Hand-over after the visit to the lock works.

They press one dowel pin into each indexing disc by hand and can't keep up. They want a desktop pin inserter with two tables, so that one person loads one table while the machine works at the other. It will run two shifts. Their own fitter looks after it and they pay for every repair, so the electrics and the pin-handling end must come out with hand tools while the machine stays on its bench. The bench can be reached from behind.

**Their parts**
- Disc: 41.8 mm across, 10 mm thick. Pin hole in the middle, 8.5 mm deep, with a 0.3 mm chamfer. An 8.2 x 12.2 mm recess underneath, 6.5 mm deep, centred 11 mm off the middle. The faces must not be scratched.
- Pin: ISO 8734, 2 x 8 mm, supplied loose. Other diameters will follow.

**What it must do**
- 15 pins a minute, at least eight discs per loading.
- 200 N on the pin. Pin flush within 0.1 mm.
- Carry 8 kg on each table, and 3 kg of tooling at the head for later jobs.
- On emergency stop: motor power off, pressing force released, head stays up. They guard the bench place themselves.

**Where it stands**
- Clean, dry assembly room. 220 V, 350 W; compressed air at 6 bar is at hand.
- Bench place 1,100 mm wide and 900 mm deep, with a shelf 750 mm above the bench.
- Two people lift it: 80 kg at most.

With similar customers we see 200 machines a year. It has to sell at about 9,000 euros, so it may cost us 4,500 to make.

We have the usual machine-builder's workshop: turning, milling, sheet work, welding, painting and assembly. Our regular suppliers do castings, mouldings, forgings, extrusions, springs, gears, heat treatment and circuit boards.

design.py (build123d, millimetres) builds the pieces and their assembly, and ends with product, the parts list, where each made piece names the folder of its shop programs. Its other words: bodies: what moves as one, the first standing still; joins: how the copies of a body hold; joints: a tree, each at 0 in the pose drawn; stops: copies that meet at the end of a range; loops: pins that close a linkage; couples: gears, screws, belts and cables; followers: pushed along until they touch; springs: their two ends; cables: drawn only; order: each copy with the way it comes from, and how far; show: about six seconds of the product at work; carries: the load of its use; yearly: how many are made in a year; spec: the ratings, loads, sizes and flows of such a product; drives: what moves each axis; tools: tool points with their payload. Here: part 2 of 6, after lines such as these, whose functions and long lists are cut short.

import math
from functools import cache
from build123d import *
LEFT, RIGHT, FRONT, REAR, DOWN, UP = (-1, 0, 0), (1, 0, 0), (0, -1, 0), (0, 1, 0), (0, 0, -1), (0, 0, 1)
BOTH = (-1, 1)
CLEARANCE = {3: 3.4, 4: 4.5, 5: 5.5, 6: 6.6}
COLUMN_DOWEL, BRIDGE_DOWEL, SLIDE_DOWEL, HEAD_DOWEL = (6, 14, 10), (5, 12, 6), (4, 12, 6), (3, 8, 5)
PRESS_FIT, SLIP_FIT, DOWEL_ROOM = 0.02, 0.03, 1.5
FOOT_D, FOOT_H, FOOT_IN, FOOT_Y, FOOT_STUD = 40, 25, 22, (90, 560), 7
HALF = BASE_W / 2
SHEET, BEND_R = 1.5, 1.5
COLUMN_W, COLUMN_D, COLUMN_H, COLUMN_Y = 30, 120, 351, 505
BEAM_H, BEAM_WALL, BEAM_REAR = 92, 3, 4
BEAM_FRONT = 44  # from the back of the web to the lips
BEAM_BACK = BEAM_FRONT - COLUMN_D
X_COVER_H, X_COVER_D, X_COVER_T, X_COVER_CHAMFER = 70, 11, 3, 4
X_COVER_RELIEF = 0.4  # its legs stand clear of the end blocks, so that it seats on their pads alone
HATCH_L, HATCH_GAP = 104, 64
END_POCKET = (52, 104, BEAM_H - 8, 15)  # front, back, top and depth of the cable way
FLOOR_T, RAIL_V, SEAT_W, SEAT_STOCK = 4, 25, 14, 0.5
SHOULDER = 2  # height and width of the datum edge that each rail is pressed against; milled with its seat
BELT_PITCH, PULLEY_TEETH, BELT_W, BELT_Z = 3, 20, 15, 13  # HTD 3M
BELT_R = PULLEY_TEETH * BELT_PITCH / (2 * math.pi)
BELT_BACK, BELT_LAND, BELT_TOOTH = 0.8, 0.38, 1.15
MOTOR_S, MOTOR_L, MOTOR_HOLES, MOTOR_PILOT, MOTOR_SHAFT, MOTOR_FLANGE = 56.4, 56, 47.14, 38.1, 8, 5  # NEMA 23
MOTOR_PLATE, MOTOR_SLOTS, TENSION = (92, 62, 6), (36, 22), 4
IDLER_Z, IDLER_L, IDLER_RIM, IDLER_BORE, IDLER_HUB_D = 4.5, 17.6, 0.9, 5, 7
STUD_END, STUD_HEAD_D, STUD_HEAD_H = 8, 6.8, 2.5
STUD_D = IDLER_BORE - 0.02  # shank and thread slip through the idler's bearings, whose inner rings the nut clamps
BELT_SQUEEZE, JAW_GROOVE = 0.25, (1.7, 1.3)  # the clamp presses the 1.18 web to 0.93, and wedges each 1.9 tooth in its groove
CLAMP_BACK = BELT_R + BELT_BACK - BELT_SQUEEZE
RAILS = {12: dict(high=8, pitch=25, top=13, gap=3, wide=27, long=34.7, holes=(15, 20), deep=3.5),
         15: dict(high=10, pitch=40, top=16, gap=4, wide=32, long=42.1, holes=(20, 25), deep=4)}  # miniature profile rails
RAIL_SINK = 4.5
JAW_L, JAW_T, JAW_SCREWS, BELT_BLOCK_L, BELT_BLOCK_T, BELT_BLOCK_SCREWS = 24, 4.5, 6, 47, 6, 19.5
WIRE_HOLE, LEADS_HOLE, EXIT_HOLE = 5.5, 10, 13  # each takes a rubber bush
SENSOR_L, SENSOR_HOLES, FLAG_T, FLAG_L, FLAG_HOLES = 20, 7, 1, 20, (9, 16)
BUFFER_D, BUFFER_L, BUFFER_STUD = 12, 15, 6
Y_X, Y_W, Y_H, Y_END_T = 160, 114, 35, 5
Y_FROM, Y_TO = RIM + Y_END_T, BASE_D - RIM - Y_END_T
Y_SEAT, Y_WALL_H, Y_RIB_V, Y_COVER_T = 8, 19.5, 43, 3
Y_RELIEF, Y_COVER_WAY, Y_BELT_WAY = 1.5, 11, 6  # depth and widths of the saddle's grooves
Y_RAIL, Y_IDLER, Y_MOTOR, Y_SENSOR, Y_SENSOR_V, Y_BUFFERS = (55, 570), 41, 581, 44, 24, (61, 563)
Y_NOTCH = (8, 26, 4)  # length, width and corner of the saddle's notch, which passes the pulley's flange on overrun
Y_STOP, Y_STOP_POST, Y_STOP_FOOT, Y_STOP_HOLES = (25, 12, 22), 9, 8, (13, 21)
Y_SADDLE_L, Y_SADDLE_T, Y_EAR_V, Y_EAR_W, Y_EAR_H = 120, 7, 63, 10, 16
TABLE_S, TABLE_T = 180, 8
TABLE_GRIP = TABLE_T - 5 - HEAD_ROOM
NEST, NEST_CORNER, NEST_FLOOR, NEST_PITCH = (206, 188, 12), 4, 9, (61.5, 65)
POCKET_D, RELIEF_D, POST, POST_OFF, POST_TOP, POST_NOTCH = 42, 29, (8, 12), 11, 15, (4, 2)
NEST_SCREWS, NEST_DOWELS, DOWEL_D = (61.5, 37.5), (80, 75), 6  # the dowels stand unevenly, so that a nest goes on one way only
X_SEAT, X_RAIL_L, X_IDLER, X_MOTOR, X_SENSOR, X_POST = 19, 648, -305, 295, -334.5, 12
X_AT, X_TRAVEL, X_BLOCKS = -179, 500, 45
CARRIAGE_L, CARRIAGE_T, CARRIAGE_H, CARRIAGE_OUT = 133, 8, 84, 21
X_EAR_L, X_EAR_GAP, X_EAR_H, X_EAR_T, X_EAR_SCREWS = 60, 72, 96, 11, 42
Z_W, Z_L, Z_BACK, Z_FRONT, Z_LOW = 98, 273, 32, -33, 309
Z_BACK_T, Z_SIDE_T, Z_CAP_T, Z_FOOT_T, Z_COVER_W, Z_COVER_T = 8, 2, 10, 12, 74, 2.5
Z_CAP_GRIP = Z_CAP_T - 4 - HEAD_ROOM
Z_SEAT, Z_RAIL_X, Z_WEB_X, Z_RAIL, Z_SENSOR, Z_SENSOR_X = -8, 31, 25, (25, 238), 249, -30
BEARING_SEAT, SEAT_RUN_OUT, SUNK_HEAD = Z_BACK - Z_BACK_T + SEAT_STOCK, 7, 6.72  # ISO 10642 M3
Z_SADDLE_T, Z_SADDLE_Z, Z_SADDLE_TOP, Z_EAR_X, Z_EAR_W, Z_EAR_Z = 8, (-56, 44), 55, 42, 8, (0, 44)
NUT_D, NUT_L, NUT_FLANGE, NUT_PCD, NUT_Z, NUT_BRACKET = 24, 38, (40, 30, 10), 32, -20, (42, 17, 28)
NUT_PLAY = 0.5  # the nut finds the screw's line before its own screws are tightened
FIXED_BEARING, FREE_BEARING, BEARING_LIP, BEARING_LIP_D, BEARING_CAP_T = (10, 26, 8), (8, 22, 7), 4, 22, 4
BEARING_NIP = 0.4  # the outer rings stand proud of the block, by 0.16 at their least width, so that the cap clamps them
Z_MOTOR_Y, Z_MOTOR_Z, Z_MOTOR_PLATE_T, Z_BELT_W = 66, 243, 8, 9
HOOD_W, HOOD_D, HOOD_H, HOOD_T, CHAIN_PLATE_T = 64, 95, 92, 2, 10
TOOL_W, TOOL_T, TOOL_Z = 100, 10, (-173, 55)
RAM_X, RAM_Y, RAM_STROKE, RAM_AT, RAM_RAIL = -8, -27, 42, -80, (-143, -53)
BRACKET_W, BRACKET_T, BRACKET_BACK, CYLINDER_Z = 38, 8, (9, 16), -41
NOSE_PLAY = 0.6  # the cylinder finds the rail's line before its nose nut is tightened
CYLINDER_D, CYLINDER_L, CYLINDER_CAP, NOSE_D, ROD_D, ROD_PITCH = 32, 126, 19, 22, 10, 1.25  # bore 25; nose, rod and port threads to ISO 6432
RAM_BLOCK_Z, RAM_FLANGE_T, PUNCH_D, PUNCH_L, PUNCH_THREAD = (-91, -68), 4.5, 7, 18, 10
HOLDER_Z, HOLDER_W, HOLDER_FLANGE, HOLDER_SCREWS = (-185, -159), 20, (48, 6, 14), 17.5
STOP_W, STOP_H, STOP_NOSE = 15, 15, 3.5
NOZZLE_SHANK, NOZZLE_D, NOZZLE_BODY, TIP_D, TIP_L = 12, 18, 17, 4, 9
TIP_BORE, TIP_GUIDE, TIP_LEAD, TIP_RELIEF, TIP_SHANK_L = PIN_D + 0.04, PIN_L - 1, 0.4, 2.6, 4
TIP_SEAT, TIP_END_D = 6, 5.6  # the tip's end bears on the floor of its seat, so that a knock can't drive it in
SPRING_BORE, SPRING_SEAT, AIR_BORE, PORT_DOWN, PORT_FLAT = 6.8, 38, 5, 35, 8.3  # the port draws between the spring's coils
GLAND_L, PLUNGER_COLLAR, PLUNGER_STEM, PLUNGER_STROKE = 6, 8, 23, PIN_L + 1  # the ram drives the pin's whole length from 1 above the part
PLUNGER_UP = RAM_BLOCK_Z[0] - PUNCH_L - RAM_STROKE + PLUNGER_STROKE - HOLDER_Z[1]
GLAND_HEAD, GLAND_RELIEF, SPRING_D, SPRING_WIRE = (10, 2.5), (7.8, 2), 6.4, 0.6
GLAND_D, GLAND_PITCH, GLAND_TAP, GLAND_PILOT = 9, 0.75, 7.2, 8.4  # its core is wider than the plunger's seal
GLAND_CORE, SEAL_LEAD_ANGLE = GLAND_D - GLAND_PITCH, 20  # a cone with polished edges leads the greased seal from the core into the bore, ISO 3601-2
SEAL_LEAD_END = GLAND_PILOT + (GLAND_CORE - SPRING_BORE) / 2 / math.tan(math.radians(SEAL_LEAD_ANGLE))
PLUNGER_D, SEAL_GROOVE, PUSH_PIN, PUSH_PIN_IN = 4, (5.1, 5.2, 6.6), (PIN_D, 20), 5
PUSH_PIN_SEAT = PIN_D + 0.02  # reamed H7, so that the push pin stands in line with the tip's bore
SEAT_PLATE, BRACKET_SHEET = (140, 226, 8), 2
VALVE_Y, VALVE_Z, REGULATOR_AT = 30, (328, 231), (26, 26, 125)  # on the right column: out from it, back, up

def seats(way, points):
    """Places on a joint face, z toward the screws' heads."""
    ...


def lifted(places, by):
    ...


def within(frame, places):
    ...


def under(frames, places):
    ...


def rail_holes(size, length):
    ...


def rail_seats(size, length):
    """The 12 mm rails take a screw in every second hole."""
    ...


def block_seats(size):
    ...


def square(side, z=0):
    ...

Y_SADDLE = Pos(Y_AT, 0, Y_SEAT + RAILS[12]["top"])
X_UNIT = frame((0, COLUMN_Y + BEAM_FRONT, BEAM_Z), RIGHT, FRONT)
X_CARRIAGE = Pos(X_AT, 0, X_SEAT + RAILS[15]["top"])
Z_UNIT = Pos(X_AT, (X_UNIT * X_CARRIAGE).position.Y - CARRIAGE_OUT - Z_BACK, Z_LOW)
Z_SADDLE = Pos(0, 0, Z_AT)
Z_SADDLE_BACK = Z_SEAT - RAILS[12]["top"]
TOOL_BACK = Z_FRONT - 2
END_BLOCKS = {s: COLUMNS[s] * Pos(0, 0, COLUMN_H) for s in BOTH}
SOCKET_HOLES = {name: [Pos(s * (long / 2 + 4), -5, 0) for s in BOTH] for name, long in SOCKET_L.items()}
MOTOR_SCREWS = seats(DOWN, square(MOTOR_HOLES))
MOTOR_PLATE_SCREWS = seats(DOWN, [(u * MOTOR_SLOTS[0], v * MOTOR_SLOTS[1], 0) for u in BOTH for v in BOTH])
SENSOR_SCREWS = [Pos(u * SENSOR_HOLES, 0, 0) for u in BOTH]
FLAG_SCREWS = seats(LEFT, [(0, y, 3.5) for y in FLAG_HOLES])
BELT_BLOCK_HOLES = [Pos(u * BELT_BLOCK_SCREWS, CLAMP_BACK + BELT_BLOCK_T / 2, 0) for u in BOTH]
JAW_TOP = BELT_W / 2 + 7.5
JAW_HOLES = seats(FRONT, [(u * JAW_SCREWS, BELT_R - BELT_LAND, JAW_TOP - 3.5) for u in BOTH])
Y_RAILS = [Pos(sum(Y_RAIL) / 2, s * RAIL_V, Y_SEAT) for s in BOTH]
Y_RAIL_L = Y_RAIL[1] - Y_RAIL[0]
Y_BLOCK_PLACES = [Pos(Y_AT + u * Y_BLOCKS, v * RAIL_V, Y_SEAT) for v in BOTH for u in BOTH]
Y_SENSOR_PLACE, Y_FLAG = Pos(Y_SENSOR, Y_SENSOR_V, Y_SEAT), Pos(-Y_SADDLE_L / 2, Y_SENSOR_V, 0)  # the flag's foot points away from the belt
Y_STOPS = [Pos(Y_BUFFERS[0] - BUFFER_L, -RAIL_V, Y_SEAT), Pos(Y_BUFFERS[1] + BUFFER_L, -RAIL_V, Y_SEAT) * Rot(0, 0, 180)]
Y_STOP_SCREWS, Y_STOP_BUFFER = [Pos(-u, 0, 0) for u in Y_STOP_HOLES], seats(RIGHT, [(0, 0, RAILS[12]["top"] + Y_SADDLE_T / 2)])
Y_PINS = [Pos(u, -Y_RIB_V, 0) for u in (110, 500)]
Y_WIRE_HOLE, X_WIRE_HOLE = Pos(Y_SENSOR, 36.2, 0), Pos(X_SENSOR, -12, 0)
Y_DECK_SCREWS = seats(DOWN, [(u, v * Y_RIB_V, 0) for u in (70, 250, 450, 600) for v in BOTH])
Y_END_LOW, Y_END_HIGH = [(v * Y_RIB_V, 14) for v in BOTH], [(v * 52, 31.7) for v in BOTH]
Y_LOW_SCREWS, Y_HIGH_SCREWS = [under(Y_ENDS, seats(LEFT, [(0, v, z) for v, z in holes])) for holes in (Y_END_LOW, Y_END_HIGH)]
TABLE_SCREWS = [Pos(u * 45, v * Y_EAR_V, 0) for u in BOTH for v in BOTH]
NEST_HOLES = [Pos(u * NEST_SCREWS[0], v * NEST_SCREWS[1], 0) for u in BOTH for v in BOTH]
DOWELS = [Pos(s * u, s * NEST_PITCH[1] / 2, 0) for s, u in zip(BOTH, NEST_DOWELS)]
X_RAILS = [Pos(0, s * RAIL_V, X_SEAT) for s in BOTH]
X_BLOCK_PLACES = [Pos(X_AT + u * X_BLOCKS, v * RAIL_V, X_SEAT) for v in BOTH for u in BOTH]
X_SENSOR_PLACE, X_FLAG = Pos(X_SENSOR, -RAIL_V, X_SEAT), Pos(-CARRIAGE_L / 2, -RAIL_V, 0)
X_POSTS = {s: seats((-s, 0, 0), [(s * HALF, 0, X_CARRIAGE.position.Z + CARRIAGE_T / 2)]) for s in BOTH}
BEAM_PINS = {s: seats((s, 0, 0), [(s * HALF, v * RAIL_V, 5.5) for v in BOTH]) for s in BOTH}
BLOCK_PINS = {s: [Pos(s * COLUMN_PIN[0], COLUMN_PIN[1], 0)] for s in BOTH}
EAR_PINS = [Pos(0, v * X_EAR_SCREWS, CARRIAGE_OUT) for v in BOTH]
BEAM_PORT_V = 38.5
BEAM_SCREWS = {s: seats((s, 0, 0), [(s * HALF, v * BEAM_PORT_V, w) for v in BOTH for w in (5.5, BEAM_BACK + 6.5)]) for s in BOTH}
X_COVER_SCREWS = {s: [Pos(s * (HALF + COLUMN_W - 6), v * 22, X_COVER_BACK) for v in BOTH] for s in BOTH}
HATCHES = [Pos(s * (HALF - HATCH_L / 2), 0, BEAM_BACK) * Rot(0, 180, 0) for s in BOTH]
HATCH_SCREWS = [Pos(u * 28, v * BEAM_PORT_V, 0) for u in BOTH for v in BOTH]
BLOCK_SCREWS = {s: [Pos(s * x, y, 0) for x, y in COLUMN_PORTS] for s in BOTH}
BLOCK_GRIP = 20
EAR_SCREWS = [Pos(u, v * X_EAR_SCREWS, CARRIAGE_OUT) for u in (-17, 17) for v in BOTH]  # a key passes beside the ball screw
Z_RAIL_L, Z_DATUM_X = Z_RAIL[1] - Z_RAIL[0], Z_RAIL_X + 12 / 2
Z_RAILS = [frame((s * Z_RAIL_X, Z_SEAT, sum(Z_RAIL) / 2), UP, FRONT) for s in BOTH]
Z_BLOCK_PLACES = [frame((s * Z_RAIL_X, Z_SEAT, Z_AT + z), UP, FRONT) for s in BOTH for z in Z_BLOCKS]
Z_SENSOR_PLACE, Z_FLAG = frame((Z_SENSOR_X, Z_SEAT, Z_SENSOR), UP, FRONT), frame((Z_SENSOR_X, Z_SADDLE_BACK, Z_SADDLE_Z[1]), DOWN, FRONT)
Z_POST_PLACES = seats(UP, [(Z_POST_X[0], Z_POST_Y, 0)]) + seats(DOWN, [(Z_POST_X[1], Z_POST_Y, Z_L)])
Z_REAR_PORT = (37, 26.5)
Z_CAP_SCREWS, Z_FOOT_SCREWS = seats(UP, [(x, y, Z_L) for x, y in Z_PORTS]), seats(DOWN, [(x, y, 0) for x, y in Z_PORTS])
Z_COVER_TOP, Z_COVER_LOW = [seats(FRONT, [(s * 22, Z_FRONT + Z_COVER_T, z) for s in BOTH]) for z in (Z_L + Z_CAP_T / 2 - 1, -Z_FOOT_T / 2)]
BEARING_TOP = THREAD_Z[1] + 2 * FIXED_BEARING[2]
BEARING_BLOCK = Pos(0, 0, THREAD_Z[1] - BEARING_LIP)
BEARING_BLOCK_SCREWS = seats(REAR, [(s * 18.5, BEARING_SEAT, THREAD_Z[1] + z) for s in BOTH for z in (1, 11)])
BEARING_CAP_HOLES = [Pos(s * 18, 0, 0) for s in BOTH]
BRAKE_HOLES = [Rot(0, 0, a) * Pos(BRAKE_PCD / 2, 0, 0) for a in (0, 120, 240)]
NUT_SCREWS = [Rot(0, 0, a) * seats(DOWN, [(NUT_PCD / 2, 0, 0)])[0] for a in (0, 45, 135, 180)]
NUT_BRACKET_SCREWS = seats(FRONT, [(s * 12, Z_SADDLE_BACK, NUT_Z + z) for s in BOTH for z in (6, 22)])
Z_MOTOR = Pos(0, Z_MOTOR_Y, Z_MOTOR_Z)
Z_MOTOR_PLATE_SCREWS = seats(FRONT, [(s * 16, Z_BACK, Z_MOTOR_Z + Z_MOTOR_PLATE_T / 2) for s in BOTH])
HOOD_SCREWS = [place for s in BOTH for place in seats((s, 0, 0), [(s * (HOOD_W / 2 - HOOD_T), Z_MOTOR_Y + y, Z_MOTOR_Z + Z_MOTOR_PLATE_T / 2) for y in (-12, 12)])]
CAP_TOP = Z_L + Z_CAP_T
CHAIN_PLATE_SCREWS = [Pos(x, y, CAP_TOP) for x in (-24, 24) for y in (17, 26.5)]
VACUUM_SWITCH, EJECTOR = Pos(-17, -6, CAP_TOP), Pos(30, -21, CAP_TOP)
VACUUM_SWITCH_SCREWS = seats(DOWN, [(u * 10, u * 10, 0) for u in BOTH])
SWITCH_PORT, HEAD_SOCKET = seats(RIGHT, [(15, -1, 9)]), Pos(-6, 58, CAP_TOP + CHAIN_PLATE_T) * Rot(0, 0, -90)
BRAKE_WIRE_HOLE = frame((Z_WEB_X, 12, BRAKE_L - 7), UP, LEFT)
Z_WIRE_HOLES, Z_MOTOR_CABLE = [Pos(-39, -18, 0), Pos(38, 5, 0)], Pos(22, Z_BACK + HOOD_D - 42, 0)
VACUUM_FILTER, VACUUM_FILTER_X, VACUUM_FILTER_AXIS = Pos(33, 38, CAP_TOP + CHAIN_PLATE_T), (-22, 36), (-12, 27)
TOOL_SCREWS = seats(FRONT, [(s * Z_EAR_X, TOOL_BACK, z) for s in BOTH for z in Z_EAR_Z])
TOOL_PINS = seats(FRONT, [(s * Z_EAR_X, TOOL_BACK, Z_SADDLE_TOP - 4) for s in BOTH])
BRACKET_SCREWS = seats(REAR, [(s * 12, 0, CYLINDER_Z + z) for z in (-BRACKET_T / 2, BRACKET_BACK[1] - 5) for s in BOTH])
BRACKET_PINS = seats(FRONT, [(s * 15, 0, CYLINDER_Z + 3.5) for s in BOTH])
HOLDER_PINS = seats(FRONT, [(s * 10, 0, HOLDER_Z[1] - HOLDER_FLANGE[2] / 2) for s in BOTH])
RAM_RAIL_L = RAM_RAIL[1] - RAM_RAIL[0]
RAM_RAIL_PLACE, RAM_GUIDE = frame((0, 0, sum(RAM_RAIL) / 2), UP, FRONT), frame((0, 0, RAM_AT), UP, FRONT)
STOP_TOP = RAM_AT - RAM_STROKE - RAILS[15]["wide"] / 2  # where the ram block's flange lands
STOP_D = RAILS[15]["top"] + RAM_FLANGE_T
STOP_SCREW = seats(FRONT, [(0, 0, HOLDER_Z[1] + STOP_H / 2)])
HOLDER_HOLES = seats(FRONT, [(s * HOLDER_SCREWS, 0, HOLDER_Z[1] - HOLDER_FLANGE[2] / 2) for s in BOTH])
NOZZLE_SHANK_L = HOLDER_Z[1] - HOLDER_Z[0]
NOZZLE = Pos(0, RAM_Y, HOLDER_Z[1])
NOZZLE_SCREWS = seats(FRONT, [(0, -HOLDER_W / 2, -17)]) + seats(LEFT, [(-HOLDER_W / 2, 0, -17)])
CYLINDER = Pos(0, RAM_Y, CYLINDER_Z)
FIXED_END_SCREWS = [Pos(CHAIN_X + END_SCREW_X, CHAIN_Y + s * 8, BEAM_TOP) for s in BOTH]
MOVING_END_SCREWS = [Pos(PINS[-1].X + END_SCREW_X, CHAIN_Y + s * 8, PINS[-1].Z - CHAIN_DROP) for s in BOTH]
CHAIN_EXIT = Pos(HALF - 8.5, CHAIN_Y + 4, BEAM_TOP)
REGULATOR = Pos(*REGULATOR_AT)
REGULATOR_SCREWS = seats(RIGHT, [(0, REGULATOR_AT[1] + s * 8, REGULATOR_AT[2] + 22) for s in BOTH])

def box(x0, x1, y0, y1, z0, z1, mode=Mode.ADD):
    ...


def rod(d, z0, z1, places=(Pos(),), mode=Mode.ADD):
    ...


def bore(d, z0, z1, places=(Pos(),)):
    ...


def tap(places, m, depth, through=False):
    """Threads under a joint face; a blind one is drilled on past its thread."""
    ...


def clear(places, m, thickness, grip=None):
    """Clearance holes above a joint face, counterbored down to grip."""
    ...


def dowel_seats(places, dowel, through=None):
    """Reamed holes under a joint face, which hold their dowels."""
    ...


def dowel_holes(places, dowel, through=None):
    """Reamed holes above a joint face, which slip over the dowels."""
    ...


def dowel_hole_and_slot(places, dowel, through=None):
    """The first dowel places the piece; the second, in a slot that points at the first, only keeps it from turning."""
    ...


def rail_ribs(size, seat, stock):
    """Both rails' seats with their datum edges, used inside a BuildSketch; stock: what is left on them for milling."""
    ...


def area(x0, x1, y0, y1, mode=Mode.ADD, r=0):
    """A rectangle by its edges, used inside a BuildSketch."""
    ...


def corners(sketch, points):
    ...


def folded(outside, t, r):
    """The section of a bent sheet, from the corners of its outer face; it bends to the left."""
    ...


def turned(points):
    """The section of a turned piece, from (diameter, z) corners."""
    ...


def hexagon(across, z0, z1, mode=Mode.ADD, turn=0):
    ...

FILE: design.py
def end_block(s):
    beam = END_BLOCKS[s].inverse() * X_UNIT
    with BuildPart() as block:
        box(0, s * COLUMN_W, 0, COLUMN_D, 0, BEAM_H)
        box(0, s * COLUMN_W, X_COVER_T - X_COVER_D, 0, BEAM_H / 2 - 28, BEAM_H / 2 + 28)  # pad under the front cover
        with BuildSketch(Plane.YZ):  # cable way from the column into the beam
            area(*END_POCKET[:2], -10, END_POCKET[2], r=7)
        extrude(amount=s * END_POCKET[3], mode=Mode.SUBTRACT)
        clear(BLOCK_SCREWS[s], 5, BEAM_H, BLOCK_GRIP)
        clear(under([beam], BEAM_SCREWS[s]), 5, COLUMN_W, COLUMN_W - 5)
        tap(under([beam], X_COVER_SCREWS[s]), 3, 7)
        tap(under([beam], X_POSTS[s]), 4, 7.2)
        dowel_holes(BLOCK_PINS[s] + under([beam], BEAM_PINS[s]), BRIDGE_DOWEL)
    return block.part


def make_left_end_block():
    return end_block(-1)


def make_right_end_block():
    return end_block(1)


def beam_section(stock=0):
    """Across and forward from the back of the web; stock: what is left on the rail seats for milling."""
    inner = BEAM_H / 2 - BEAM_WALL
    with BuildSketch() as section:
        area(-BEAM_H / 2, BEAM_H / 2, BEAM_BACK, BEAM_FRONT)
        area(-inner, inner, FLOOR_T, BEAM_FRONT, Mode.SUBTRACT)
        area(-inner, inner, BEAM_BACK + BEAM_REAR, 0, Mode.SUBTRACT)
        rail_ribs(15, X_SEAT, stock)
        for s in BOTH:
            area(s * RAIL_V, s * inner, 0, 11)
            area(s * (BEAM_PORT_V - 5), s * inner, BEAM_BACK, BEAM_BACK + 12)
    return section.sketch


def belt_floor(idler, motor):
    """The holes of a belt slide's floor: idler stud, and a slot in which the pulley moves as the belt is tightened."""
    bore(IDLER_BORE, 0, FLOOR_T, [Pos(idler, 0, 0)])
    with BuildSketch() as slot:
        with Locations((motor, 0)):
            SlotCenterToCenter(TENSION, 26)
    extrude(slot.sketch, amount=FLOOR_T, mode=Mode.SUBTRACT)


def make_beam():
    top = within(X_UNIT, FIXED_END_SCREWS)
    with BuildPart() as beam:
        extrude(Plane.YZ * beam_section(), amount=HALF, both=True)
        belt_floor(X_IDLER, X_MOTOR)
        with BuildSketch(Plane.XY.offset(BEAM_BACK)):  # hatches for the motor and the idler's nut
            for s in BOTH:
                area(s * (HALF - HATCH_L + 6), s * (HALF + 20), -HATCH_GAP / 2, HATCH_GAP / 2, r=6)
        extrude(amount=BEAM_REAR, mode=Mode.SUBTRACT)
        tap(under(X_RAILS, rail_seats(15, X_RAIL_L)) + under([X_SENSOR_PLACE], SENSOR_SCREWS) + under(HATCHES, HATCH_SCREWS), 3, 7.5)
        tap(under([Pos(X_MOTOR, 0, 0)], MOTOR_PLATE_SCREWS), 4, 7.2)
        tap(BEAM_SCREWS[-1] + BEAM_SCREWS[1], 5, 11.5)
        dowel_seats(BEAM_PINS[-1] + BEAM_PINS[1], BRIDGE_DOWEL)
        bore(6.5, 0, -BEAM_WALL, seats(FRONT, [(X_AT + p.position.X, -BEAM_H / 2, BELT_Z + p.position.Z) for p in JAW_HOLES]))  # a driver reaches the belt clamp through these
        tap(top, 3, BEAM_WALL, through=True)
        bore(EXIT_HOLE, 0, -BEAM_WALL, within(X_UNIT, [CHAIN_EXIT]))
        bore(WIRE_HOLE, 0, FLOOR_T, [X_WIRE_HOLE])
    return beam.part


def x_cover_section():
    half, c = X_COVER_H / 2, X_COVER_CHAMFER
    with BuildSketch() as section:
        Polygon((-half, X_COVER_RELIEF), (half, X_COVER_RELIEF), (half, X_COVER_D - c), (half - c, X_COVER_D), (c - half, X_COVER_D), (-half, X_COVER_D - c), align=None)
        Polygon((2 - half, 0), (half - 2, 0), (half - 2, X_COVER_D - c - 1), (half - c, X_COVER_D - X_COVER_T), (c - half, X_COVER_D - X_COVER_T), (2 - half, X_COVER_D - c - 1), align=None, mode=Mode.SUBTRACT)
    return section.sketch


def make_x_cover():
    with BuildPart() as cover:
        extrude(Plane.YZ * x_cover_section(), amount=HALF + COLUMN_W, both=True)
        clear(within(Pos(0, 0, BEAM_FRONT), X_COVER_SCREWS[-1] + X_COVER_SCREWS[1]), 3, X_COVER_T)
    return cover.part


def make_hatch():
    with BuildPart() as hatch:
        with BuildSketch():
            RectangleRounded(HATCH_L, BEAM_H - 2, 2)
        extrude(amount=SHEET)
        clear(HATCH_SCREWS, 3, SHEET)
    return hatch.part


def make_x_carriage():
    ear = CARRIAGE_OUT - X_EAR_T
    with BuildPart() as carriage:
        box(-CARRIAGE_L / 2, CARRIAGE_L / 2, -CARRIAGE_H / 2, CARRIAGE_H / 2, 0, CARRIAGE_T)
        for s in BOTH:  # the ears pass above and below the front cover, and widen ahead of the beam's lips
            box(-X_EAR_L / 2, X_EAR_L / 2, s * X_EAR_GAP / 2, s * CARRIAGE_H / 2, 0, CARRIAGE_OUT)
            box(-X_EAR_L / 2, X_EAR_L / 2, s * X_EAR_GAP / 2, s * X_EAR_H / 2, ear, CARRIAGE_OUT)
        clear(within(X_CARRIAGE, under(X_BLOCK_PLACES, block_seats(15))), 3, CARRIAGE_T, 4.5)
        clear(BELT_BLOCK_HOLES, 3, CARRIAGE_T, 4.5)
        tap(EAR_SCREWS, 4, 7.5)
        dowel_seats(EAR_PINS, SLIDE_DOWEL)
        tap(under([X_FLAG], FLAG_SCREWS), 3, 6)
    return carriage.part


# ---------------------------------------------------------------- pieces that the belt slides share
def make_motor_plate():
    long, wide, thick = MOTOR_PLATE
    with BuildPart() as plate:
        with BuildSketch():
            RectangleRounded(long, wide, 4)
            Circle(MOTOR_PILOT / 2 + 0.05, mode=Mode.SUBTRACT)
            with Locations(*[tuple(p.position)[:2] for p in MOTOR_PLATE_SCREWS]):  # the belt is tightened in these
                SlotCenterToCenter(TENSION, CLEARANCE[4], mode=Mode.SUBTRACT)
        extrude(amount=thick)
        tap(MOTOR_SCREWS, 4, thick, through=True)
    return plate.part


def make_idler_stud():
    d, top = STUD_D, IDLER_Z + IDLER_L
    end = top + STUD_HEAD_H
    with BuildPart() as stud:
        revolve(turned([(0, -STUD_END), (d - 1.2, -STUD_END), (d, 0.6 - STUD_END), (d, top), (STUD_HEAD_D, top), (STUD_HEAD_D, end - 0.3), (STUD_HEAD_D - 0.6, end), (0, end)]), Axis.Z)
        box(-0.5, 0.5, -4, 4, end - 1.2, end, Mode.SUBTRACT)  # a driver holds it here while the nut is tightened
    return stud.part


def belt_block(saddle):
    """Origin on the belt's middle; saddle: how far above it the carriage lies."""
    back = CLAMP_BACK
    with BuildPart() as block:
        box(-BELT_BLOCK_L / 2, BELT_BLOCK_L / 2, back, back + BELT_BLOCK_T, -BELT_W / 2 - 0.5, saddle)
        box(-JAW_L / 2, JAW_L / 2, BELT_R - BELT_LAND, back + BELT_BLOCK_T, BELT_W / 2 + 0.5, max(saddle, JAW_TOP))  # the jaw seats here once it has squeezed the belt
        tap(lifted(BELT_BLOCK_HOLES, saddle), 3, 7)
        tap(JAW_HOLES, 3, back + BELT_BLOCK_T - BELT_R + BELT_LAND, through=True)
    return block.part


def make_y_belt_block():
    return belt_block(Y_SADDLE.position.Z - BELT_Z)


def make_x_belt_block():
    return belt_block(X_CARRIAGE.position.Z - BELT_Z)


def make_belt_jaw():
    face = BELT_R - BELT_LAND
    with BuildPart() as jaw:
        box(-JAW_L / 2, JAW_L / 2, face - JAW_T, face, -BELT_W / 2 - 0.5, JAW_TOP)
        with BuildSketch(Plane.XZ.offset(-face)):  # grooves for the belt's teeth
            with GridLocations(BELT_PITCH, 1, JAW_L // BELT_PITCH, 1):
                SlotCenterToCenter(BELT_W + 1.5, JAW_GROOVE[0], rotation=90)
        extrude(amount=JAW_GROOVE[1], mode=Mode.SUBTRACT)
        clear(JAW_HOLES, 3, JAW_T)
    return jaw.part


def make_home_flag():
    with BuildPart() as flag:
        extrude(folded([(-FLAG_L, -FLAG_T / 2), (0, -FLAG_T / 2), (0, FLAG_HOLES[1] + 5)], FLAG_T, FLAG_T), amount=7, dir=UP)
        box(-FLAG_L, -8, -FLAG_T / 2, FLAG_T / 2, -4, 0)
        clear(FLAG_SCREWS, 3, FLAG_T)
    return flag.part


# ---------------------------------------------------------------- Y tables
def y_housing_section(stock=0):
    with BuildSketch() as section:
        area(-Y_W / 2, Y_W / 2, 0, FLOOR_T)
        rail_ribs(12, Y_SEAT, stock)
        for s in BOTH:
            area(s * (Y_RIB_V - 3.7), s * (Y_RIB_V + 3.7), 0, Y_WALL_H)
            area(s * (Y_W / 2 - 3), s * Y_W / 2, 0, Y_WALL_H)
    return section.sketch


def make_y_housing():
    with BuildPart() as housing:
        extrude(Plane.YZ.offset(Y_FROM) * y_housing_section(), amount=Y_TO - Y_FROM)
        belt_floor(Y_IDLER, Y_MOTOR)
        tap(under(Y_RAILS, rail_seats(12, Y_RAIL_L)) + under([Y_SENSOR_PLACE], SENSOR_SCREWS), 3, Y_SEAT, through=True)
        tap(under(Y_STOPS, Y_STOP_SCREWS) + under([Pos(Y_MOTOR, 0, 0)], MOTOR_PLATE_SCREWS), 4, Y_SEAT, through=True)
        tap(Y_DECK_SCREWS + Y_LOW_SCREWS, 4, 8.5)
        dowel_hole_and_slot(Y_PINS, SLIDE_DOWEL)
        bore(WIRE_HOLE, 0, FLOOR_T, [Y_WIRE_HOLE])
    return housing.part


def make_y_stop():
    """Origin on the rail's seat, under the face that carries the buffer."""
    long, wide, high = Y_STOP
    with BuildPart() as stop:
        box(-long, 0, -wide / 2, wide / 2, 0, Y_STOP_FOOT)
        box(-Y_STOP_POST, 0, -wide / 2, wide / 2, 0, high)
        clear(Y_STOP_SCREWS, 4, Y_STOP_FOOT)
        tap(Y_STOP_BUFFER, 4, Y_STOP_POST, through=True)
    return stop.part


def y_cover_section():
    with BuildSketch() as section:
        area(-Y_W / 2, Y_W / 2, -Y_COVER_T, 0)
        for s in BOTH:
            area(s * (Y_W / 2 - 8.5), s * Y_W / 2, -6.2, 0)
        fillet(corners(section, [(s * Y_W / 2, 0) for s in BOTH]), 1)
    return section.sketch


def make_y_cover():
    with BuildPart() as cover:
        extrude(Plane.YZ.offset(Y_FROM) * y_cover_section(), amount=Y_TO - Y_FROM)
        tap(within(Pos(0, 0, Y_H), Y_HIGH_SCREWS), 3, 8)
    return cover.part


def make_y_end_plate():
    with BuildPart() as plate:
        box(-Y_END_T, 0, -Y_W / 2, Y_W / 2, 0, Y_H)
        fillet(plate.edges().filter_by(Axis.X).group_by(Axis.Z)[-1], 1)
        clear(seats(LEFT, [(0, v, z) for v, z in Y_END_LOW]), 4, Y_END_T)
        clear(seats(LEFT, [(0, v, z) for v, z in Y_END_HIGH]), 3, Y_END_T)
    return plate.part


def make_y_saddle():
    wide = Y_EAR_V + Y_EAR_W / 2
    with BuildPart() as saddle:
        box(-Y_SADDLE_L / 2, Y_SADDLE_L / 2, -wide, wide, 0, Y_SADDLE_T)
        for s in BOTH:  # the ears rise beside the cover
            box(-Y_SADDLE_L / 2, Y_SADDLE_L / 2, s * (wide - Y_EAR_W), s * wide, 0, Y_EAR_H)
            box(-Y_SADDLE_L / 2, Y_SADDLE_L / 2, s * (wide - Y_EAR_W - Y_COVER_WAY), s * (wide - Y_EAR_W), Y_SADDLE_T - Y_RELIEF, Y_SADDLE_T, Mode.SUBTRACT)
        box(-Y_SADDLE_L / 2, Y_SADDLE_L / 2, -BELT_R - Y_BELT_WAY / 2, Y_BELT_WAY / 2 - BELT_R, 0, Y_RELIEF, Mode.SUBTRACT)  # the belt's free run passes here
        with BuildSketch():  # the belt clamp's screws lie in this window
            area(-15, 15, -2, 19.5, r=3.5)
            area(Y_SADDLE_L / 2 - Y_NOTCH[0], Y_SADDLE_L, -Y_NOTCH[1] / 2, Y_NOTCH[1] / 2, r=Y_NOTCH[2])
        extrude(amount=Y_SADDLE_T, mode=Mode.SUBTRACT)
        clear(within(Y_SADDLE, under(Y_BLOCK_PLACES, block_seats(12))) + BELT_BLOCK_HOLES, 3, Y_SADDLE_T, 5)
        tap(lifted(TABLE_SCREWS, Y_EAR_H), 5, 11)
        tap(under([Y_FLAG], FLAG_SCREWS), 3, 6)
    return saddle.part


def make_table_plate():
    with BuildPart() as plate:
        with BuildSketch():
            RectangleRounded(TABLE_S, TABLE_S, 3)
        extrude(amount=TABLE_T)
        clear(TABLE_SCREWS, 5, TABLE_T, TABLE_GRIP)
        tap(lifted(NEST_HOLES, TABLE_T), 5, TABLE_T, through=True)
        bore(DOWEL_D - PRESS_FIT, 0, TABLE_T, DOWELS)
    return plate.part


def make_nest():
    (long, wide, high), (pu, pv) = NEST, NEST_PITCH
    with BuildPart() as nest:
        with BuildSketch():
            RectangleRounded(long, wide, NEST_CORNER)
        extrude(amount=high)
        with BuildSketch(Plane.XY.offset(NEST_FLOOR)):  # nine pockets, joined by round finger reliefs
            with GridLocations(pu, pv, 3, 3):
                Circle(POCKET_D / 2)
            with GridLocations(pu, pv, 4, 3):
                Circle(RELIEF_D / 2)
            with GridLocations(pu, pv, 3, 4):
                Circle(RELIEF_D / 2)
        extrude(amount=high, mode=Mode.SUBTRACT)
        with BuildSketch(Plane.XY.offset(NEST_FLOOR)):  # a notched post clocks the part in each
            with Locations((0, POST_OFF)):
                with GridLocations(pu, pv, 3, 3):
                    RectangleRounded(*POST, 3)
        extrude(amount=POST_TOP - NEST_FLOOR)
        for k in (-1, 0, 1):
            box(-long / 2, long / 2, k * pv + POST_OFF - POST_NOTCH[0] / 2, k * pv + POST_OFF + POST_NOTCH[0] / 2, POST_TOP - POST_NOTCH[1], POST_TOP, Mode.SUBTRACT)
        clear(NEST_HOLES, 5, NEST_FLOOR, 3.3)
        bore(DOWEL_D + 0.05, 0, 6, DOWELS)
    return nest.part


# ---------------------------------------------------------------- Z slide
def z_housing_section(stock=0):
    inner = Z_W / 2 - Z_SIDE_T
    with BuildSketch() as section:
        area(-Z_W / 2, Z_W / 2, Z_FRONT, Z_BACK)
        area(-inner, inner, Z_FRONT, Z_SEAT - SHOULDER, Mode.SUBTRACT)
        area(stock - Z_DATUM_X, Z_DATUM_X - stock, Z_FRONT, Z_SEAT - stock, Mode.SUBTRACT)
        area(-Z_WEB_X, Z_WEB_X, Z_FRONT, Z_BACK - Z_BACK_T, Mode.SUBTRACT)
        for s in BOTH:  # cable ducts behind the rails
            area(s * (Z_WEB_X + 4), s * inner, Z_SEAT + 8, Z_BACK - Z_BACK_T, Mode.SUBTRACT)
            area(s * (Z_REAR_PORT[0] - 4), s * (Z_REAR_PORT[0] + 4), Z_REAR_PORT[1] - 4, Z_BACK)
    return section.sketch


def make_z_housing():
    carriage = [Z_UNIT.inverse() * X_UNIT * X_CARRIAGE]
    with BuildPart() as housing:
        extrude(z_housing_section(), amount=Z_L)
        with BuildSketch(Plane.XZ.offset(-Z_BACK)):  # the belt passes here
            area(-14, 14, Z_MOTOR_Z + Z_MOTOR_PLATE_T + 2, Z_L + 10, r=4.5)
        extrude(amount=Z_BACK_T, mode=Mode.SUBTRACT)
        with BuildSketch(Plane.XZ.offset(-BEARING_SEAT)):  # the bearing block's seat, milled in one set-up with those of the rails
            area(-Z_WEB_X, Z_WEB_X, BEARING_BLOCK.position.Z - SEAT_RUN_OUT, BEARING_TOP + SEAT_RUN_OUT, r=6.5)
        extrude(amount=SEAT_STOCK, mode=Mode.SUBTRACT)
        clear(under(carriage, EAR_SCREWS), 4, Z_BACK_T, 3.8)
        dowel_holes(under(carriage, EAR_PINS), SLIDE_DOWEL, Z_BACK_T)
        bore(7, CARRIAGE_OUT, CARRIAGE_OUT + Z_BACK_T, under(carriage, BELT_BLOCK_HOLES))  # a key reaches the X belt's clamp through these
        clear(BEARING_BLOCK_SCREWS, 4, Z_BACK - BEARING_SEAT, 3.5)
        clear(Z_MOTOR_PLATE_SCREWS, 4, Z_BACK_T)
        tap(under(Z_RAILS, rail_seats(12, Z_RAIL_L)) + under([Z_SENSOR_PLACE], SENSOR_SCREWS), 3, 7.5)
        tap(Z_CAP_SCREWS + Z_FOOT_SCREWS, 4, 9.5)
        bore(WIRE_HOLE, 0, Z_WEB_X - Z_W / 2, [BRAKE_WIRE_HOLE])  # the brake's lead
    return housing.part


def z_end_plate(thick):
    box(-Z_W / 2, Z_W / 2, Z_FRONT + Z_COVER_T, Z_BACK, 0, thick)

def make_z_cap():
    own = Pos(0, 0, Z_L)
    with BuildPart() as cap:
        z_end_plate(Z_CAP_T)
        clear(within(own, Z_CAP_SCREWS), 4, Z_CAP_T, Z_CAP_GRIP)
        clear(within(own, under([VACUUM_SWITCH], VACUUM_SWITCH_SCREWS)), 3, Z_CAP_T, 6)
        tap(within(own, CHAIN_PLATE_SCREWS), 4, Z_CAP_T, through=True)
        tap(within(own, [EJECTOR]), 3, 6)
        tap(within(own, Z_COVER_TOP), 3, 6.5)
        tap(within(own, Z_POST_PLACES[1:]), 4, 7.2)
        bore(WIRE_HOLE, 0, Z_CAP_T, Z_WIRE_HOLES)
    return cap.part


def make_z_foot():
    own = Pos(0, 0, -Z_FOOT_T)
    with BuildPart() as foot:
        z_end_plate(Z_FOOT_T)
        bore(FREE_BEARING[1], Z_FOOT_T - FREE_BEARING[2] - 1, Z_FOOT_T)  # the floating bearing slides here
        bore(15, 0, Z_FOOT_T)
        clear(within(own, Z_FOOT_SCREWS), 4, Z_FOOT_T, 8)
        tap(lifted(BRAKE_HOLES, Z_FOOT_T), 3, 6.5)
        tap(within(own, Z_COVER_LOW), 3, 6.5)
        tap(within(own, Z_POST_PLACES[:1]), 4, 7.2)
    return foot.part


def make_z_cover():
    own = Pos(0, Z_FRONT + Z_COVER_T, 0)
    with BuildPart() as cover:
        box(-Z_COVER_W / 2, Z_COVER_W / 2, -Z_COVER_T, 0, -Z_FOOT_T, CAP_TOP)
        clear(within(own, Z_COVER_TOP), 3, Z_COVER_T)
        with Locations(*lifted(within(own, Z_COVER_LOW), Z_COVER_T)):  # the tool plate passes over these two
            CounterSinkHole(CLEARANCE[3] / 2, SUNK_HEAD / 2, Z_COVER_T, 90)
    return cover.part


def make_z_saddle():
    back, wide = Z_SADDLE_BACK, Z_EAR_X + Z_EAR_W / 2
    with BuildPart() as saddle:
        with BuildSketch(Plane.XZ.offset(-back)) as outline:
            area(-wide, wide, Z_SADDLE_Z[0], Z_SADDLE_TOP)
            area(Z_EAR_W - wide, wide - Z_EAR_W, Z_SADDLE_Z[1], Z_SADDLE_TOP, Mode.SUBTRACT)
            fillet(corners(outline, [(s * (wide - Z_EAR_W), Z_SADDLE_Z[1]) for s in BOTH]), 3.5)
        extrude(amount=Z_SADDLE_T)
        for s in BOTH:  # four posts come out through the slots beside the cover
            for z0, z1 in ((Z_EAR_Z[0] - 7, Z_EAR_Z[0] + 7), (Z_EAR_Z[1] - 6, Z_SADDLE_TOP)):
                box(s * (wide - Z_EAR_W), s * wide, back, TOOL_BACK, z0, z1)
        clear(within(Z_SADDLE, under(Z_BLOCK_PLACES, block_seats(12))), 3, Z_SADDLE_T, 5)
        clear(NUT_BRACKET_SCREWS, 4, Z_SADDLE_T, 4)
        tap(TOOL_SCREWS, 4, back - TOOL_BACK, through=True)
        dowel_seats(TOOL_PINS, HEAD_DOWEL)
        tap(under([Z_FLAG], FLAG_SCREWS), 3, 6)
    return saddle.part


def make_nut_bracket():
    wide, rear, high = NUT_BRACKET
    with BuildPart() as bracket:
        box(-wide / 2, wide / 2, Z_SADDLE_BACK, rear, 0, high)
        bore(NUT_D + NUT_PLAY, 0, high)
        tap(NUT_SCREWS, 4, 8)
        tap(within(Pos(0, 0, NUT_Z), NUT_BRACKET_SCREWS), 4, 7.5)
    return bracket.part


def bearing_outline(rear):
    """Narrow in front, where the rail blocks pass."""
    with BuildSketch() as outline:
        area(0.5 - Z_WEB_X, Z_WEB_X - 0.5, Z_SEAT, rear)
        Circle(16.5)
    return outline.sketch


def make_bearing_block():
    high = BEARING_TOP - BEARING_NIP - BEARING_BLOCK.position.Z
    with BuildPart() as block:
        with BuildSketch() as outline:
            add(bearing_outline(BEARING_SEAT))
            fillet([v for v in outline.vertices() if abs(v.Y - Z_SEAT) < 0.01 and abs(v.X) < 20], 4.5)
        extrude(amount=high)
        bore(FIXED_BEARING[1], BEARING_LIP, high)
        bore(BEARING_LIP_D, 0, high)
        tap(lifted(BEARING_CAP_HOLES, high), 3, 6.5)
        tap(within(BEARING_BLOCK, BEARING_BLOCK_SCREWS), 4, 7.7)
    return block.part


def make_bearing_cap():
    with BuildPart() as cap:
        with BuildSketch():
            area(0.5 - Z_WEB_X, Z_WEB_X - 0.5, Z_SEAT, -Z_SEAT, r=2)
            Circle(16)
            Circle(BEARING_LIP_D / 2, mode=Mode.SUBTRACT)
        extrude(amount=BEARING_CAP_T)
        clear(BEARING_CAP_HOLES, 3, BEARING_CAP_T)
    return cap.part


def make_z_motor_plate():
    half = HOOD_W / 2 - HOOD_T
    with BuildPart() as plate:
        with BuildSketch():
            area(-half, half, Z_BACK - Z_MOTOR_Y, 33)
            SlotCenterToCenter(2, MOTOR_PILOT + 0.1, rotation=90, mode=Mode.SUBTRACT)
            with Locations(*[p[:2] for p in square(MOTOR_HOLES)]):  # the belt is tightened in these
                SlotCenterToCenter(2, CLEARANCE[4], rotation=90, mode=Mode.SUBTRACT)
        extrude(amount=Z_MOTOR_PLATE_T)
        tap(within(Z_MOTOR, Z_MOTOR_PLATE_SCREWS), 4, 9.2)
        tap(within(Z_MOTOR, HOOD_SCREWS), 3, 5.5)
    return plate.part


def hood_section():
    with BuildSketch() as section:
        area(-HOOD_W / 2, HOOD_W / 2, 0, HOOD_D)
        area(HOOD_T - HOOD_W / 2, HOOD_W / 2 - HOOD_T, 0, HOOD_D - HOOD_T, Mode.SUBTRACT)
    return section.sketch


def make_motor_hood():
    with BuildPart() as hood:
        extrude(hood_section(), amount=-HOOD_H)
        clear(within(Pos(0, Z_BACK, CAP_TOP), HOOD_SCREWS), 3, HOOD_T)
    return hood.part


def make_chain_plate():
    own = Pos(0, 0, CAP_TOP)
    with BuildPart() as plate:
        with BuildSketch():
            area(-HOOD_W / 2, HOOD_W / 2 + 12, 11, Z_BACK + HOOD_D, r=2)
        extrude(amount=CHAIN_PLATE_T)
        clear(within(own, CHAIN_PLATE_SCREWS), 4, CHAIN_PLATE_T, 6)
        tap(within(Z_UNIT * own, MOVING_END_SCREWS), 3, CHAIN_PLATE_T, through=True)
        tap(within(own, [VACUUM_FILTER, *under([HEAD_SOCKET], SOCKET_HOLES["head"])]), 3, CHAIN_PLATE_T, through=True)
        bore(LEADS_HOLE, 0, CHAIN_PLATE_T, [Z_MOTOR_CABLE])
    return plate.part


# ---------------------------------------------------------------- head
def make_tool_plate():
    saddle = Pos(-RAM_X, TOOL_T - TOOL_BACK, 0)
    spare = seats(FRONT, [(-RAM_X + s * Z_EAR_X, 0, -Z_EAR_Z[1]) for s in BOTH])
    with BuildPart() as plate:
        box(-RAM_X - TOOL_W / 2, -RAM_X + TOOL_W / 2, 0, TOOL_T, *TOOL_Z)
        clear(under([saddle], TOOL_SCREWS) + lifted(spare, -TOOL_T), 4, TOOL_T, 5)
        clear(BRACKET_SCREWS, 4, TOOL_T, 5.8)
        tap(under([RAM_RAIL_PLACE], rail_seats(15, RAM_RAIL_L)), 3, TOOL_T, through=True)
        tap(STOP_SCREW + seats(FRONT, [(-RAM_X + 38, 0, 13)]), 4, TOOL_T, through=True)
        tap(HOLDER_HOLES, 5, TOOL_T, through=True)
        dowel_holes(under([saddle], TOOL_PINS), HEAD_DOWEL)
        dowel_seats(BRACKET_PINS + HOLDER_PINS, HEAD_DOWEL)
    return plate.part


def make_cylinder_bracket():
    """An angle: a shelf for the cylinder's nose, and a back that rises behind its cap."""
    thick, high = BRACKET_BACK
    with BuildPart() as bracket:
        with BuildSketch():
            area(-BRACKET_W / 2, BRACKET_W / 2, 0, -RAM_Y)
            Circle(BRACKET_W / 2)
            Circle((NOSE_D + NOSE_PLAY) / 2, mode=Mode.SUBTRACT)
        extrude(amount=-BRACKET_T)
        box(-BRACKET_W / 2, BRACKET_W / 2, -RAM_Y - thick, -RAM_Y, 0, high)
        tap(within(CYLINDER, BRACKET_SCREWS[:2]), 4, 9.5)
        tap(within(CYLINDER, BRACKET_SCREWS[2:]), 4, thick, through=True)
        dowel_holes(within(CYLINDER, BRACKET_PINS), HEAD_DOWEL)
    return bracket.part


def make_ram_block():
    """Origin on the ram's axis, level with the middle of its rail block."""
    back, (low, top) = -RAILS[15]["top"] - RAM_Y, [z - RAM_AT for z in RAM_BLOCK_Z]
    half = RAILS[15]["wide"] / 2
    with BuildPart() as block:
        with BuildSketch(Plane.XZ.offset(-back)):
            area(-half, half, -half, half)
            area(-9.5, 9.5, top, half + 5, Mode.SUBTRACT, r=2.5)  # room for the rod's lock nut
        extrude(amount=RAM_FLANGE_T)
        box(-8, 8, -8, back, low, top)
        bore(ROD_D, low, top)
        clear(within(Pos(0, RAM_Y, RAM_AT), under([RAM_GUIDE], block_seats(15))), 3, RAM_FLANGE_T)
    return block.part


def make_punch():
    with BuildPart() as punch:
        revolve(turned([(0, PUNCH_THREAD), (ROD_D - 1.6, PUNCH_THREAD), (ROD_D, PUNCH_THREAD - 0.8), (ROD_D, 0.8), (ROD_D - 1.6, 0), (PUNCH_D, 0), (PUNCH_D, 0.5 - PUNCH_L), (PUNCH_D - 1, -PUNCH_L), (0, -PUNCH_L)]), Axis.Z)
        bore(2.5, -5, 5, [Pos(0, 0, -8) * Rot(0, 90, 0)])  # for a tommy bar
    return punch.part


def make_depth_stop():
    """It stands on the nozzle holder; its nose meets the ram block while the rail block is still 1 clear."""
    with BuildPart() as stop:
        box(-STOP_W / 2, STOP_W / 2, -STOP_D, 0, 0, STOP_H)
        box(-STOP_W / 2, STOP_W / 2, -STOP_D, STOP_NOSE - STOP_D, 0, STOP_TOP - HOLDER_Z[1])
        clear(within(Pos(0, 0, HOLDER_Z[1]), STOP_SCREW), 4, STOP_D, 8)
    return stop.part


def make_nozzle_holder():
    wide, thick, high = HOLDER_FLANGE
    with BuildPart() as holder:
        with BuildSketch():
            area(-HOLDER_W / 2, HOLDER_W / 2, 0, -RAM_Y)
            Circle(HOLDER_W / 2)
        extrude(amount=-NOZZLE_SHANK_L)
        box(-wide / 2, wide / 2, -RAM_Y - thick, -RAM_Y, -high, 0)
        fillet([e for e in holder.edges().filter_by(Axis.Z) if abs(abs(e.center().X) - HOLDER_W / 2) < 0.01 and abs(e.center().Y + RAM_Y + thick) < 0.01], 3.1)
        bore(NOZZLE_SHANK, 0, -NOZZLE_SHANK_L)
        clear(within(NOZZLE, HOLDER_HOLES), 5, thick)
        tap(NOZZLE_SCREWS, 4, HOLDER_W / 2, through=True)
        dowel_holes(within(NOZZLE, HOLDER_PINS), HEAD_DOWEL)
    return holder.part


def make_nozzle():
    """Origin at its upper end."""
    shank, body = NOZZLE_SHANK - 0.02, NOZZLE_SHANK_L + NOZZLE_BODY
    with BuildPart() as nozzle:
        revolve(turned([(GLAND_D, 0), (shank - 1, 0), (shank, -0.5), (shank, -NOZZLE_SHANK_L), (NOZZLE_D, -NOZZLE_SHANK_L), (NOZZLE_D, 1 - body), (NOZZLE_D - 2, -body),
                        (TIP_SEAT, -body), (TIP_SEAT, TIP_SHANK_L - body), (AIR_BORE, TIP_SHANK_L - body), (AIR_BORE, -SPRING_SEAT), (SPRING_BORE, -SPRING_SEAT),
                        (SPRING_BORE, -SEAL_LEAD_END), (GLAND_CORE, -GLAND_PILOT), (GLAND_CORE, -GLAND_TAP), (GLAND_D, -GLAND_TAP)]), Axis.Z)
        box(PORT_FLAT, NOZZLE_D, -NOZZLE_D, NOZZLE_D, -NOZZLE_SHANK_L, -body, Mode.SUBTRACT)
        tap(seats(RIGHT, [(PORT_FLAT, 0, -PORT_DOWN)]), 5, PORT_FLAT, through=True)
    return nozzle.part


def make_nozzle_tip():
    """Origin at its mouth. It is pressed home in the nozzle's seat, and changed with the push pin for another size of pin."""
    shank, top = TIP_SEAT + PRESS_FIT, TIP_L + TIP_SHANK_L
    with BuildPart() as tip:
        revolve(turned([(TIP_BORE + 2 * TIP_LEAD, 0), (TIP_D, 0), (TIP_D, TIP_L), (shank, TIP_L), (shank, top - 0.5), (TIP_END_D, top),
                        (TIP_RELIEF, top), (TIP_RELIEF, TIP_GUIDE + 0.17), (TIP_BORE, TIP_GUIDE), (TIP_BORE, TIP_LEAD)]), Axis.Z)
    return tip.part


def make_nozzle_gland():
    (across, high), (relief, wide) = GLAND_HEAD, GLAND_RELIEF
    with BuildPart() as gland:
        revolve(turned([(0, 0), (relief, 0), (relief, -wide), (GLAND_D, -wide), (GLAND_D, 0.5 - GLAND_L), (GLAND_D - 1, -GLAND_L), (0, -GLAND_L)]), Axis.Z)
        hexagon(across, 0, high)
        bore(PLUNGER_D + 0.05, -GLAND_L, high)
    return gland.part


def make_plunger():
    """Origin at the top of its collar, which the spring holds against the gland."""
    collar, top, (groove, upper, lower) = SPRING_BORE - 0.1, PLUNGER_UP + GLAND_L, SEAL_GROOVE
    with BuildPart() as plunger:
        revolve(turned([(0, top), (PLUNGER_D - 0.6, top), (PLUNGER_D, top - 0.3), (PLUNGER_D, 0), (collar, 0), (collar, -upper), (groove, -upper), (groove, -lower), (collar, -lower), (collar, -PLUNGER_COLLAR),
                        (PLUNGER_D, -PLUNGER_COLLAR), (PLUNGER_D, 0.3 - PLUNGER_STEM), (PLUNGER_D - 0.6, -PLUNGER_STEM), (0, -PLUNGER_STEM)]), Axis.Z)
        bore(PUSH_PIN_SEAT, -PLUNGER_STEM, PUSH_PIN_IN - PLUNGER_STEM)
    return plunger.part


SPRING_L = SPRING_SEAT - GLAND_L - PLUNGER_COLLAR


def make_plunger_spring():
    with BuildPart() as spring:
        rod(SPRING_D, 0, SPRING_L)
        bore(SPRING_D - 2 * SPRING_WIRE, 0, SPRING_L)
    return spring.part


def make_regulator_bracket():
    """Origin on the regulator's axis, at the underside."""
    out = REGULATOR_AT[0]
    with BuildPart() as bracket:
        extrude(Plane.XZ * folded([(-out, 32), (-out, 0), (21, 0)], BRACKET_SHEET, BRACKET_SHEET), amount=21, both=True)
        bore(30.5, 0, BRACKET_SHEET)
        clear(within(REGULATOR, REGULATOR_SCREWS), 4, BRACKET_SHEET)
    return bracket.part


# ---------------------------------------------------------------- standard parts
@cache
def cap_screw(m, length):  # ISO 4762
    head, key = {3: (5.5, 2.5), 4: (7, 3), 5: (8.5, 4), 6: (10, 5)}[m]
    with BuildPart() as screw:
        revolve(turned([(0, -length), (0.76 * m, -length), (m, 0.12 * m - length), (m, 0), (head, 0), (head, 0.9 * m), (head - 0.2 * m, m), (0, m)]), Axis.Z)
        hexagon(key, 0.45 * m, m, Mode.SUBTRACT)
    return screw.part


@cache
def button_screw(m, length):  # ISO 7380
    head, high, key = 1.9 * m, 0.55 * m, {3: 2, 4: 2.5, 5: 3}[m]
    with BuildPart() as screw:
        revolve(turned([(0, -length), (0.76 * m, -length), (m, 0.12 * m - length), (m, 0), (head, 0), (head, 0.15 * high), (0.8 * head, 0.6 * high), (0.45 * head, high), (0, high)]), Axis.Z)
        hexagon(key, 0.4 * high, high, Mode.SUBTRACT)
    return screw.part


def sunk_screw(length):  # ISO 10642 M3
    with BuildPart() as screw:
        revolve(turned([(0, -length), (2.3, -length), (3, 0.35 - length), (3, (3 - SUNK_HEAD) / 2), (SUNK_HEAD, 0), (0, 0)]), Axis.Z)
        hexagon(2, -1.1, 0, Mode.SUBTRACT)
    return screw.part


def dowel_pin(dowel):  # ISO 2338
    d, long, _ = dowel
    with BuildPart() as pin:
        rod(d, 0, long)
        chamfer(pin.edges().filter_by(GeomType.CIRCLE), d / 10)
    return pin.part


@cache
def set_screw(m, length):  # ISO 4026
    with BuildPart() as screw:
        revolve(turned([(0, -length), (0.76 * m, -length), (m, 0.12 * m - length), (m, 0), (0, 0)]), Axis.Z)
        hexagon(m / 2, -1.5, 0, Mode.SUBTRACT)
    return screw.part


@cache
def nut(m, across, high):
    with BuildPart() as part:
        hexagon(across, 0, high)
        bore(m, 0, high)
    return part.part


def make_lock_nut():  # ISO 7040 M5
    with BuildPart() as part:
        hexagon(8, 0, 4.7)
        rod(7.5, 4.7, 6.2)
        bore(5, 0, 6.2)
    return part.part


@cache
def ring(inside, outside, high):
    with BuildPart() as part:
        rod(outside, 0, high)
        if inside:
            bore(inside, 0, high)
    return part.part


@cache
def inner_ring(d, outside, wide):
    return ring(d, round(d + 0.32 * (outside - d), 1), wide)


@cache
def outer_ring(d, outside, wide):
    inner, shield = round(d + 0.32 * (outside - d), 1) + 0.1, outside - 0.3 * (outside - d)
    with BuildPart() as part:
        revolve(turned([(inner, 0.3), (shield, 0.3), (shield, 0), (outside, 0), (outside, wide), (shield, wide), (shield, wide - 0.3), (inner, wide - 0.3)]), Axis.Z)
    return part.part


@cache
def standoff(m, across, high, stud):
    with BuildPart() as post:
        hexagon(across, 0, high)
        rod(m, -stud, 0)
        bore(m, high - 2 * m, high)
    return post.part


def make_foot():
    with BuildPart() as foot:
        revolve(turned([(0, -FOOT_STUD), (8, -FOOT_STUD), (8, 0), (FOOT_D, 0), (FOOT_D - 4, FOOT_H - 2), (FOOT_D - 8, FOOT_H), (0, FOOT_H)]), Axis.Z)
    return foot.part


def make_buffer():
    with BuildPart() as buffer:
        revolve(turned([(0, -BUFFER_STUD), (4, -BUFFER_STUD), (4, 0), (BUFFER_D, 0), (BUFFER_D, BUFFER_L - 1), (BUFFER_D - 2, BUFFER_L), (0, BUFFER_L)]), Axis.Z)
    return buffer.part


@cache
def bush(hole, length):
    with BuildPart() as part:
        rod(hole, -length, 0)
        rod(hole + 2.5, 0, 1.5)
        bore(hole - 1.6, -length, 1.5)
    return part.part


def make_o_ring():
    with BuildPart() as seal:
        Torus(3, 0.5)
    return seal.part


# ---------------------------------------------------------------- guides and drives, bought
def rail_section(size, play=0):
    high = RAILS[size]["high"]
    with BuildSketch(Plane.YZ) as section:
        area(-size / 2 - play, size / 2 + play, 0, high + play)
        for s in BOTH:  # ball tracks
            area(s * (size / 2 - 1 + play), s * size, 0.55 * high + play, 0.8 * high - play, Mode.SUBTRACT)
    return section.sketch


@cache
def rail(size, length):
    high, holes = RAILS[size]["high"], [Pos(x, 0, 0) for x in rail_holes(size, length)]
    with BuildPart() as part:
        extrude(rail_section(size), amount=length / 2, both=True)
        bore(3.5, 0, high, holes)
        bore(6, high - RAIL_SINK, high, holes)
    return part.part
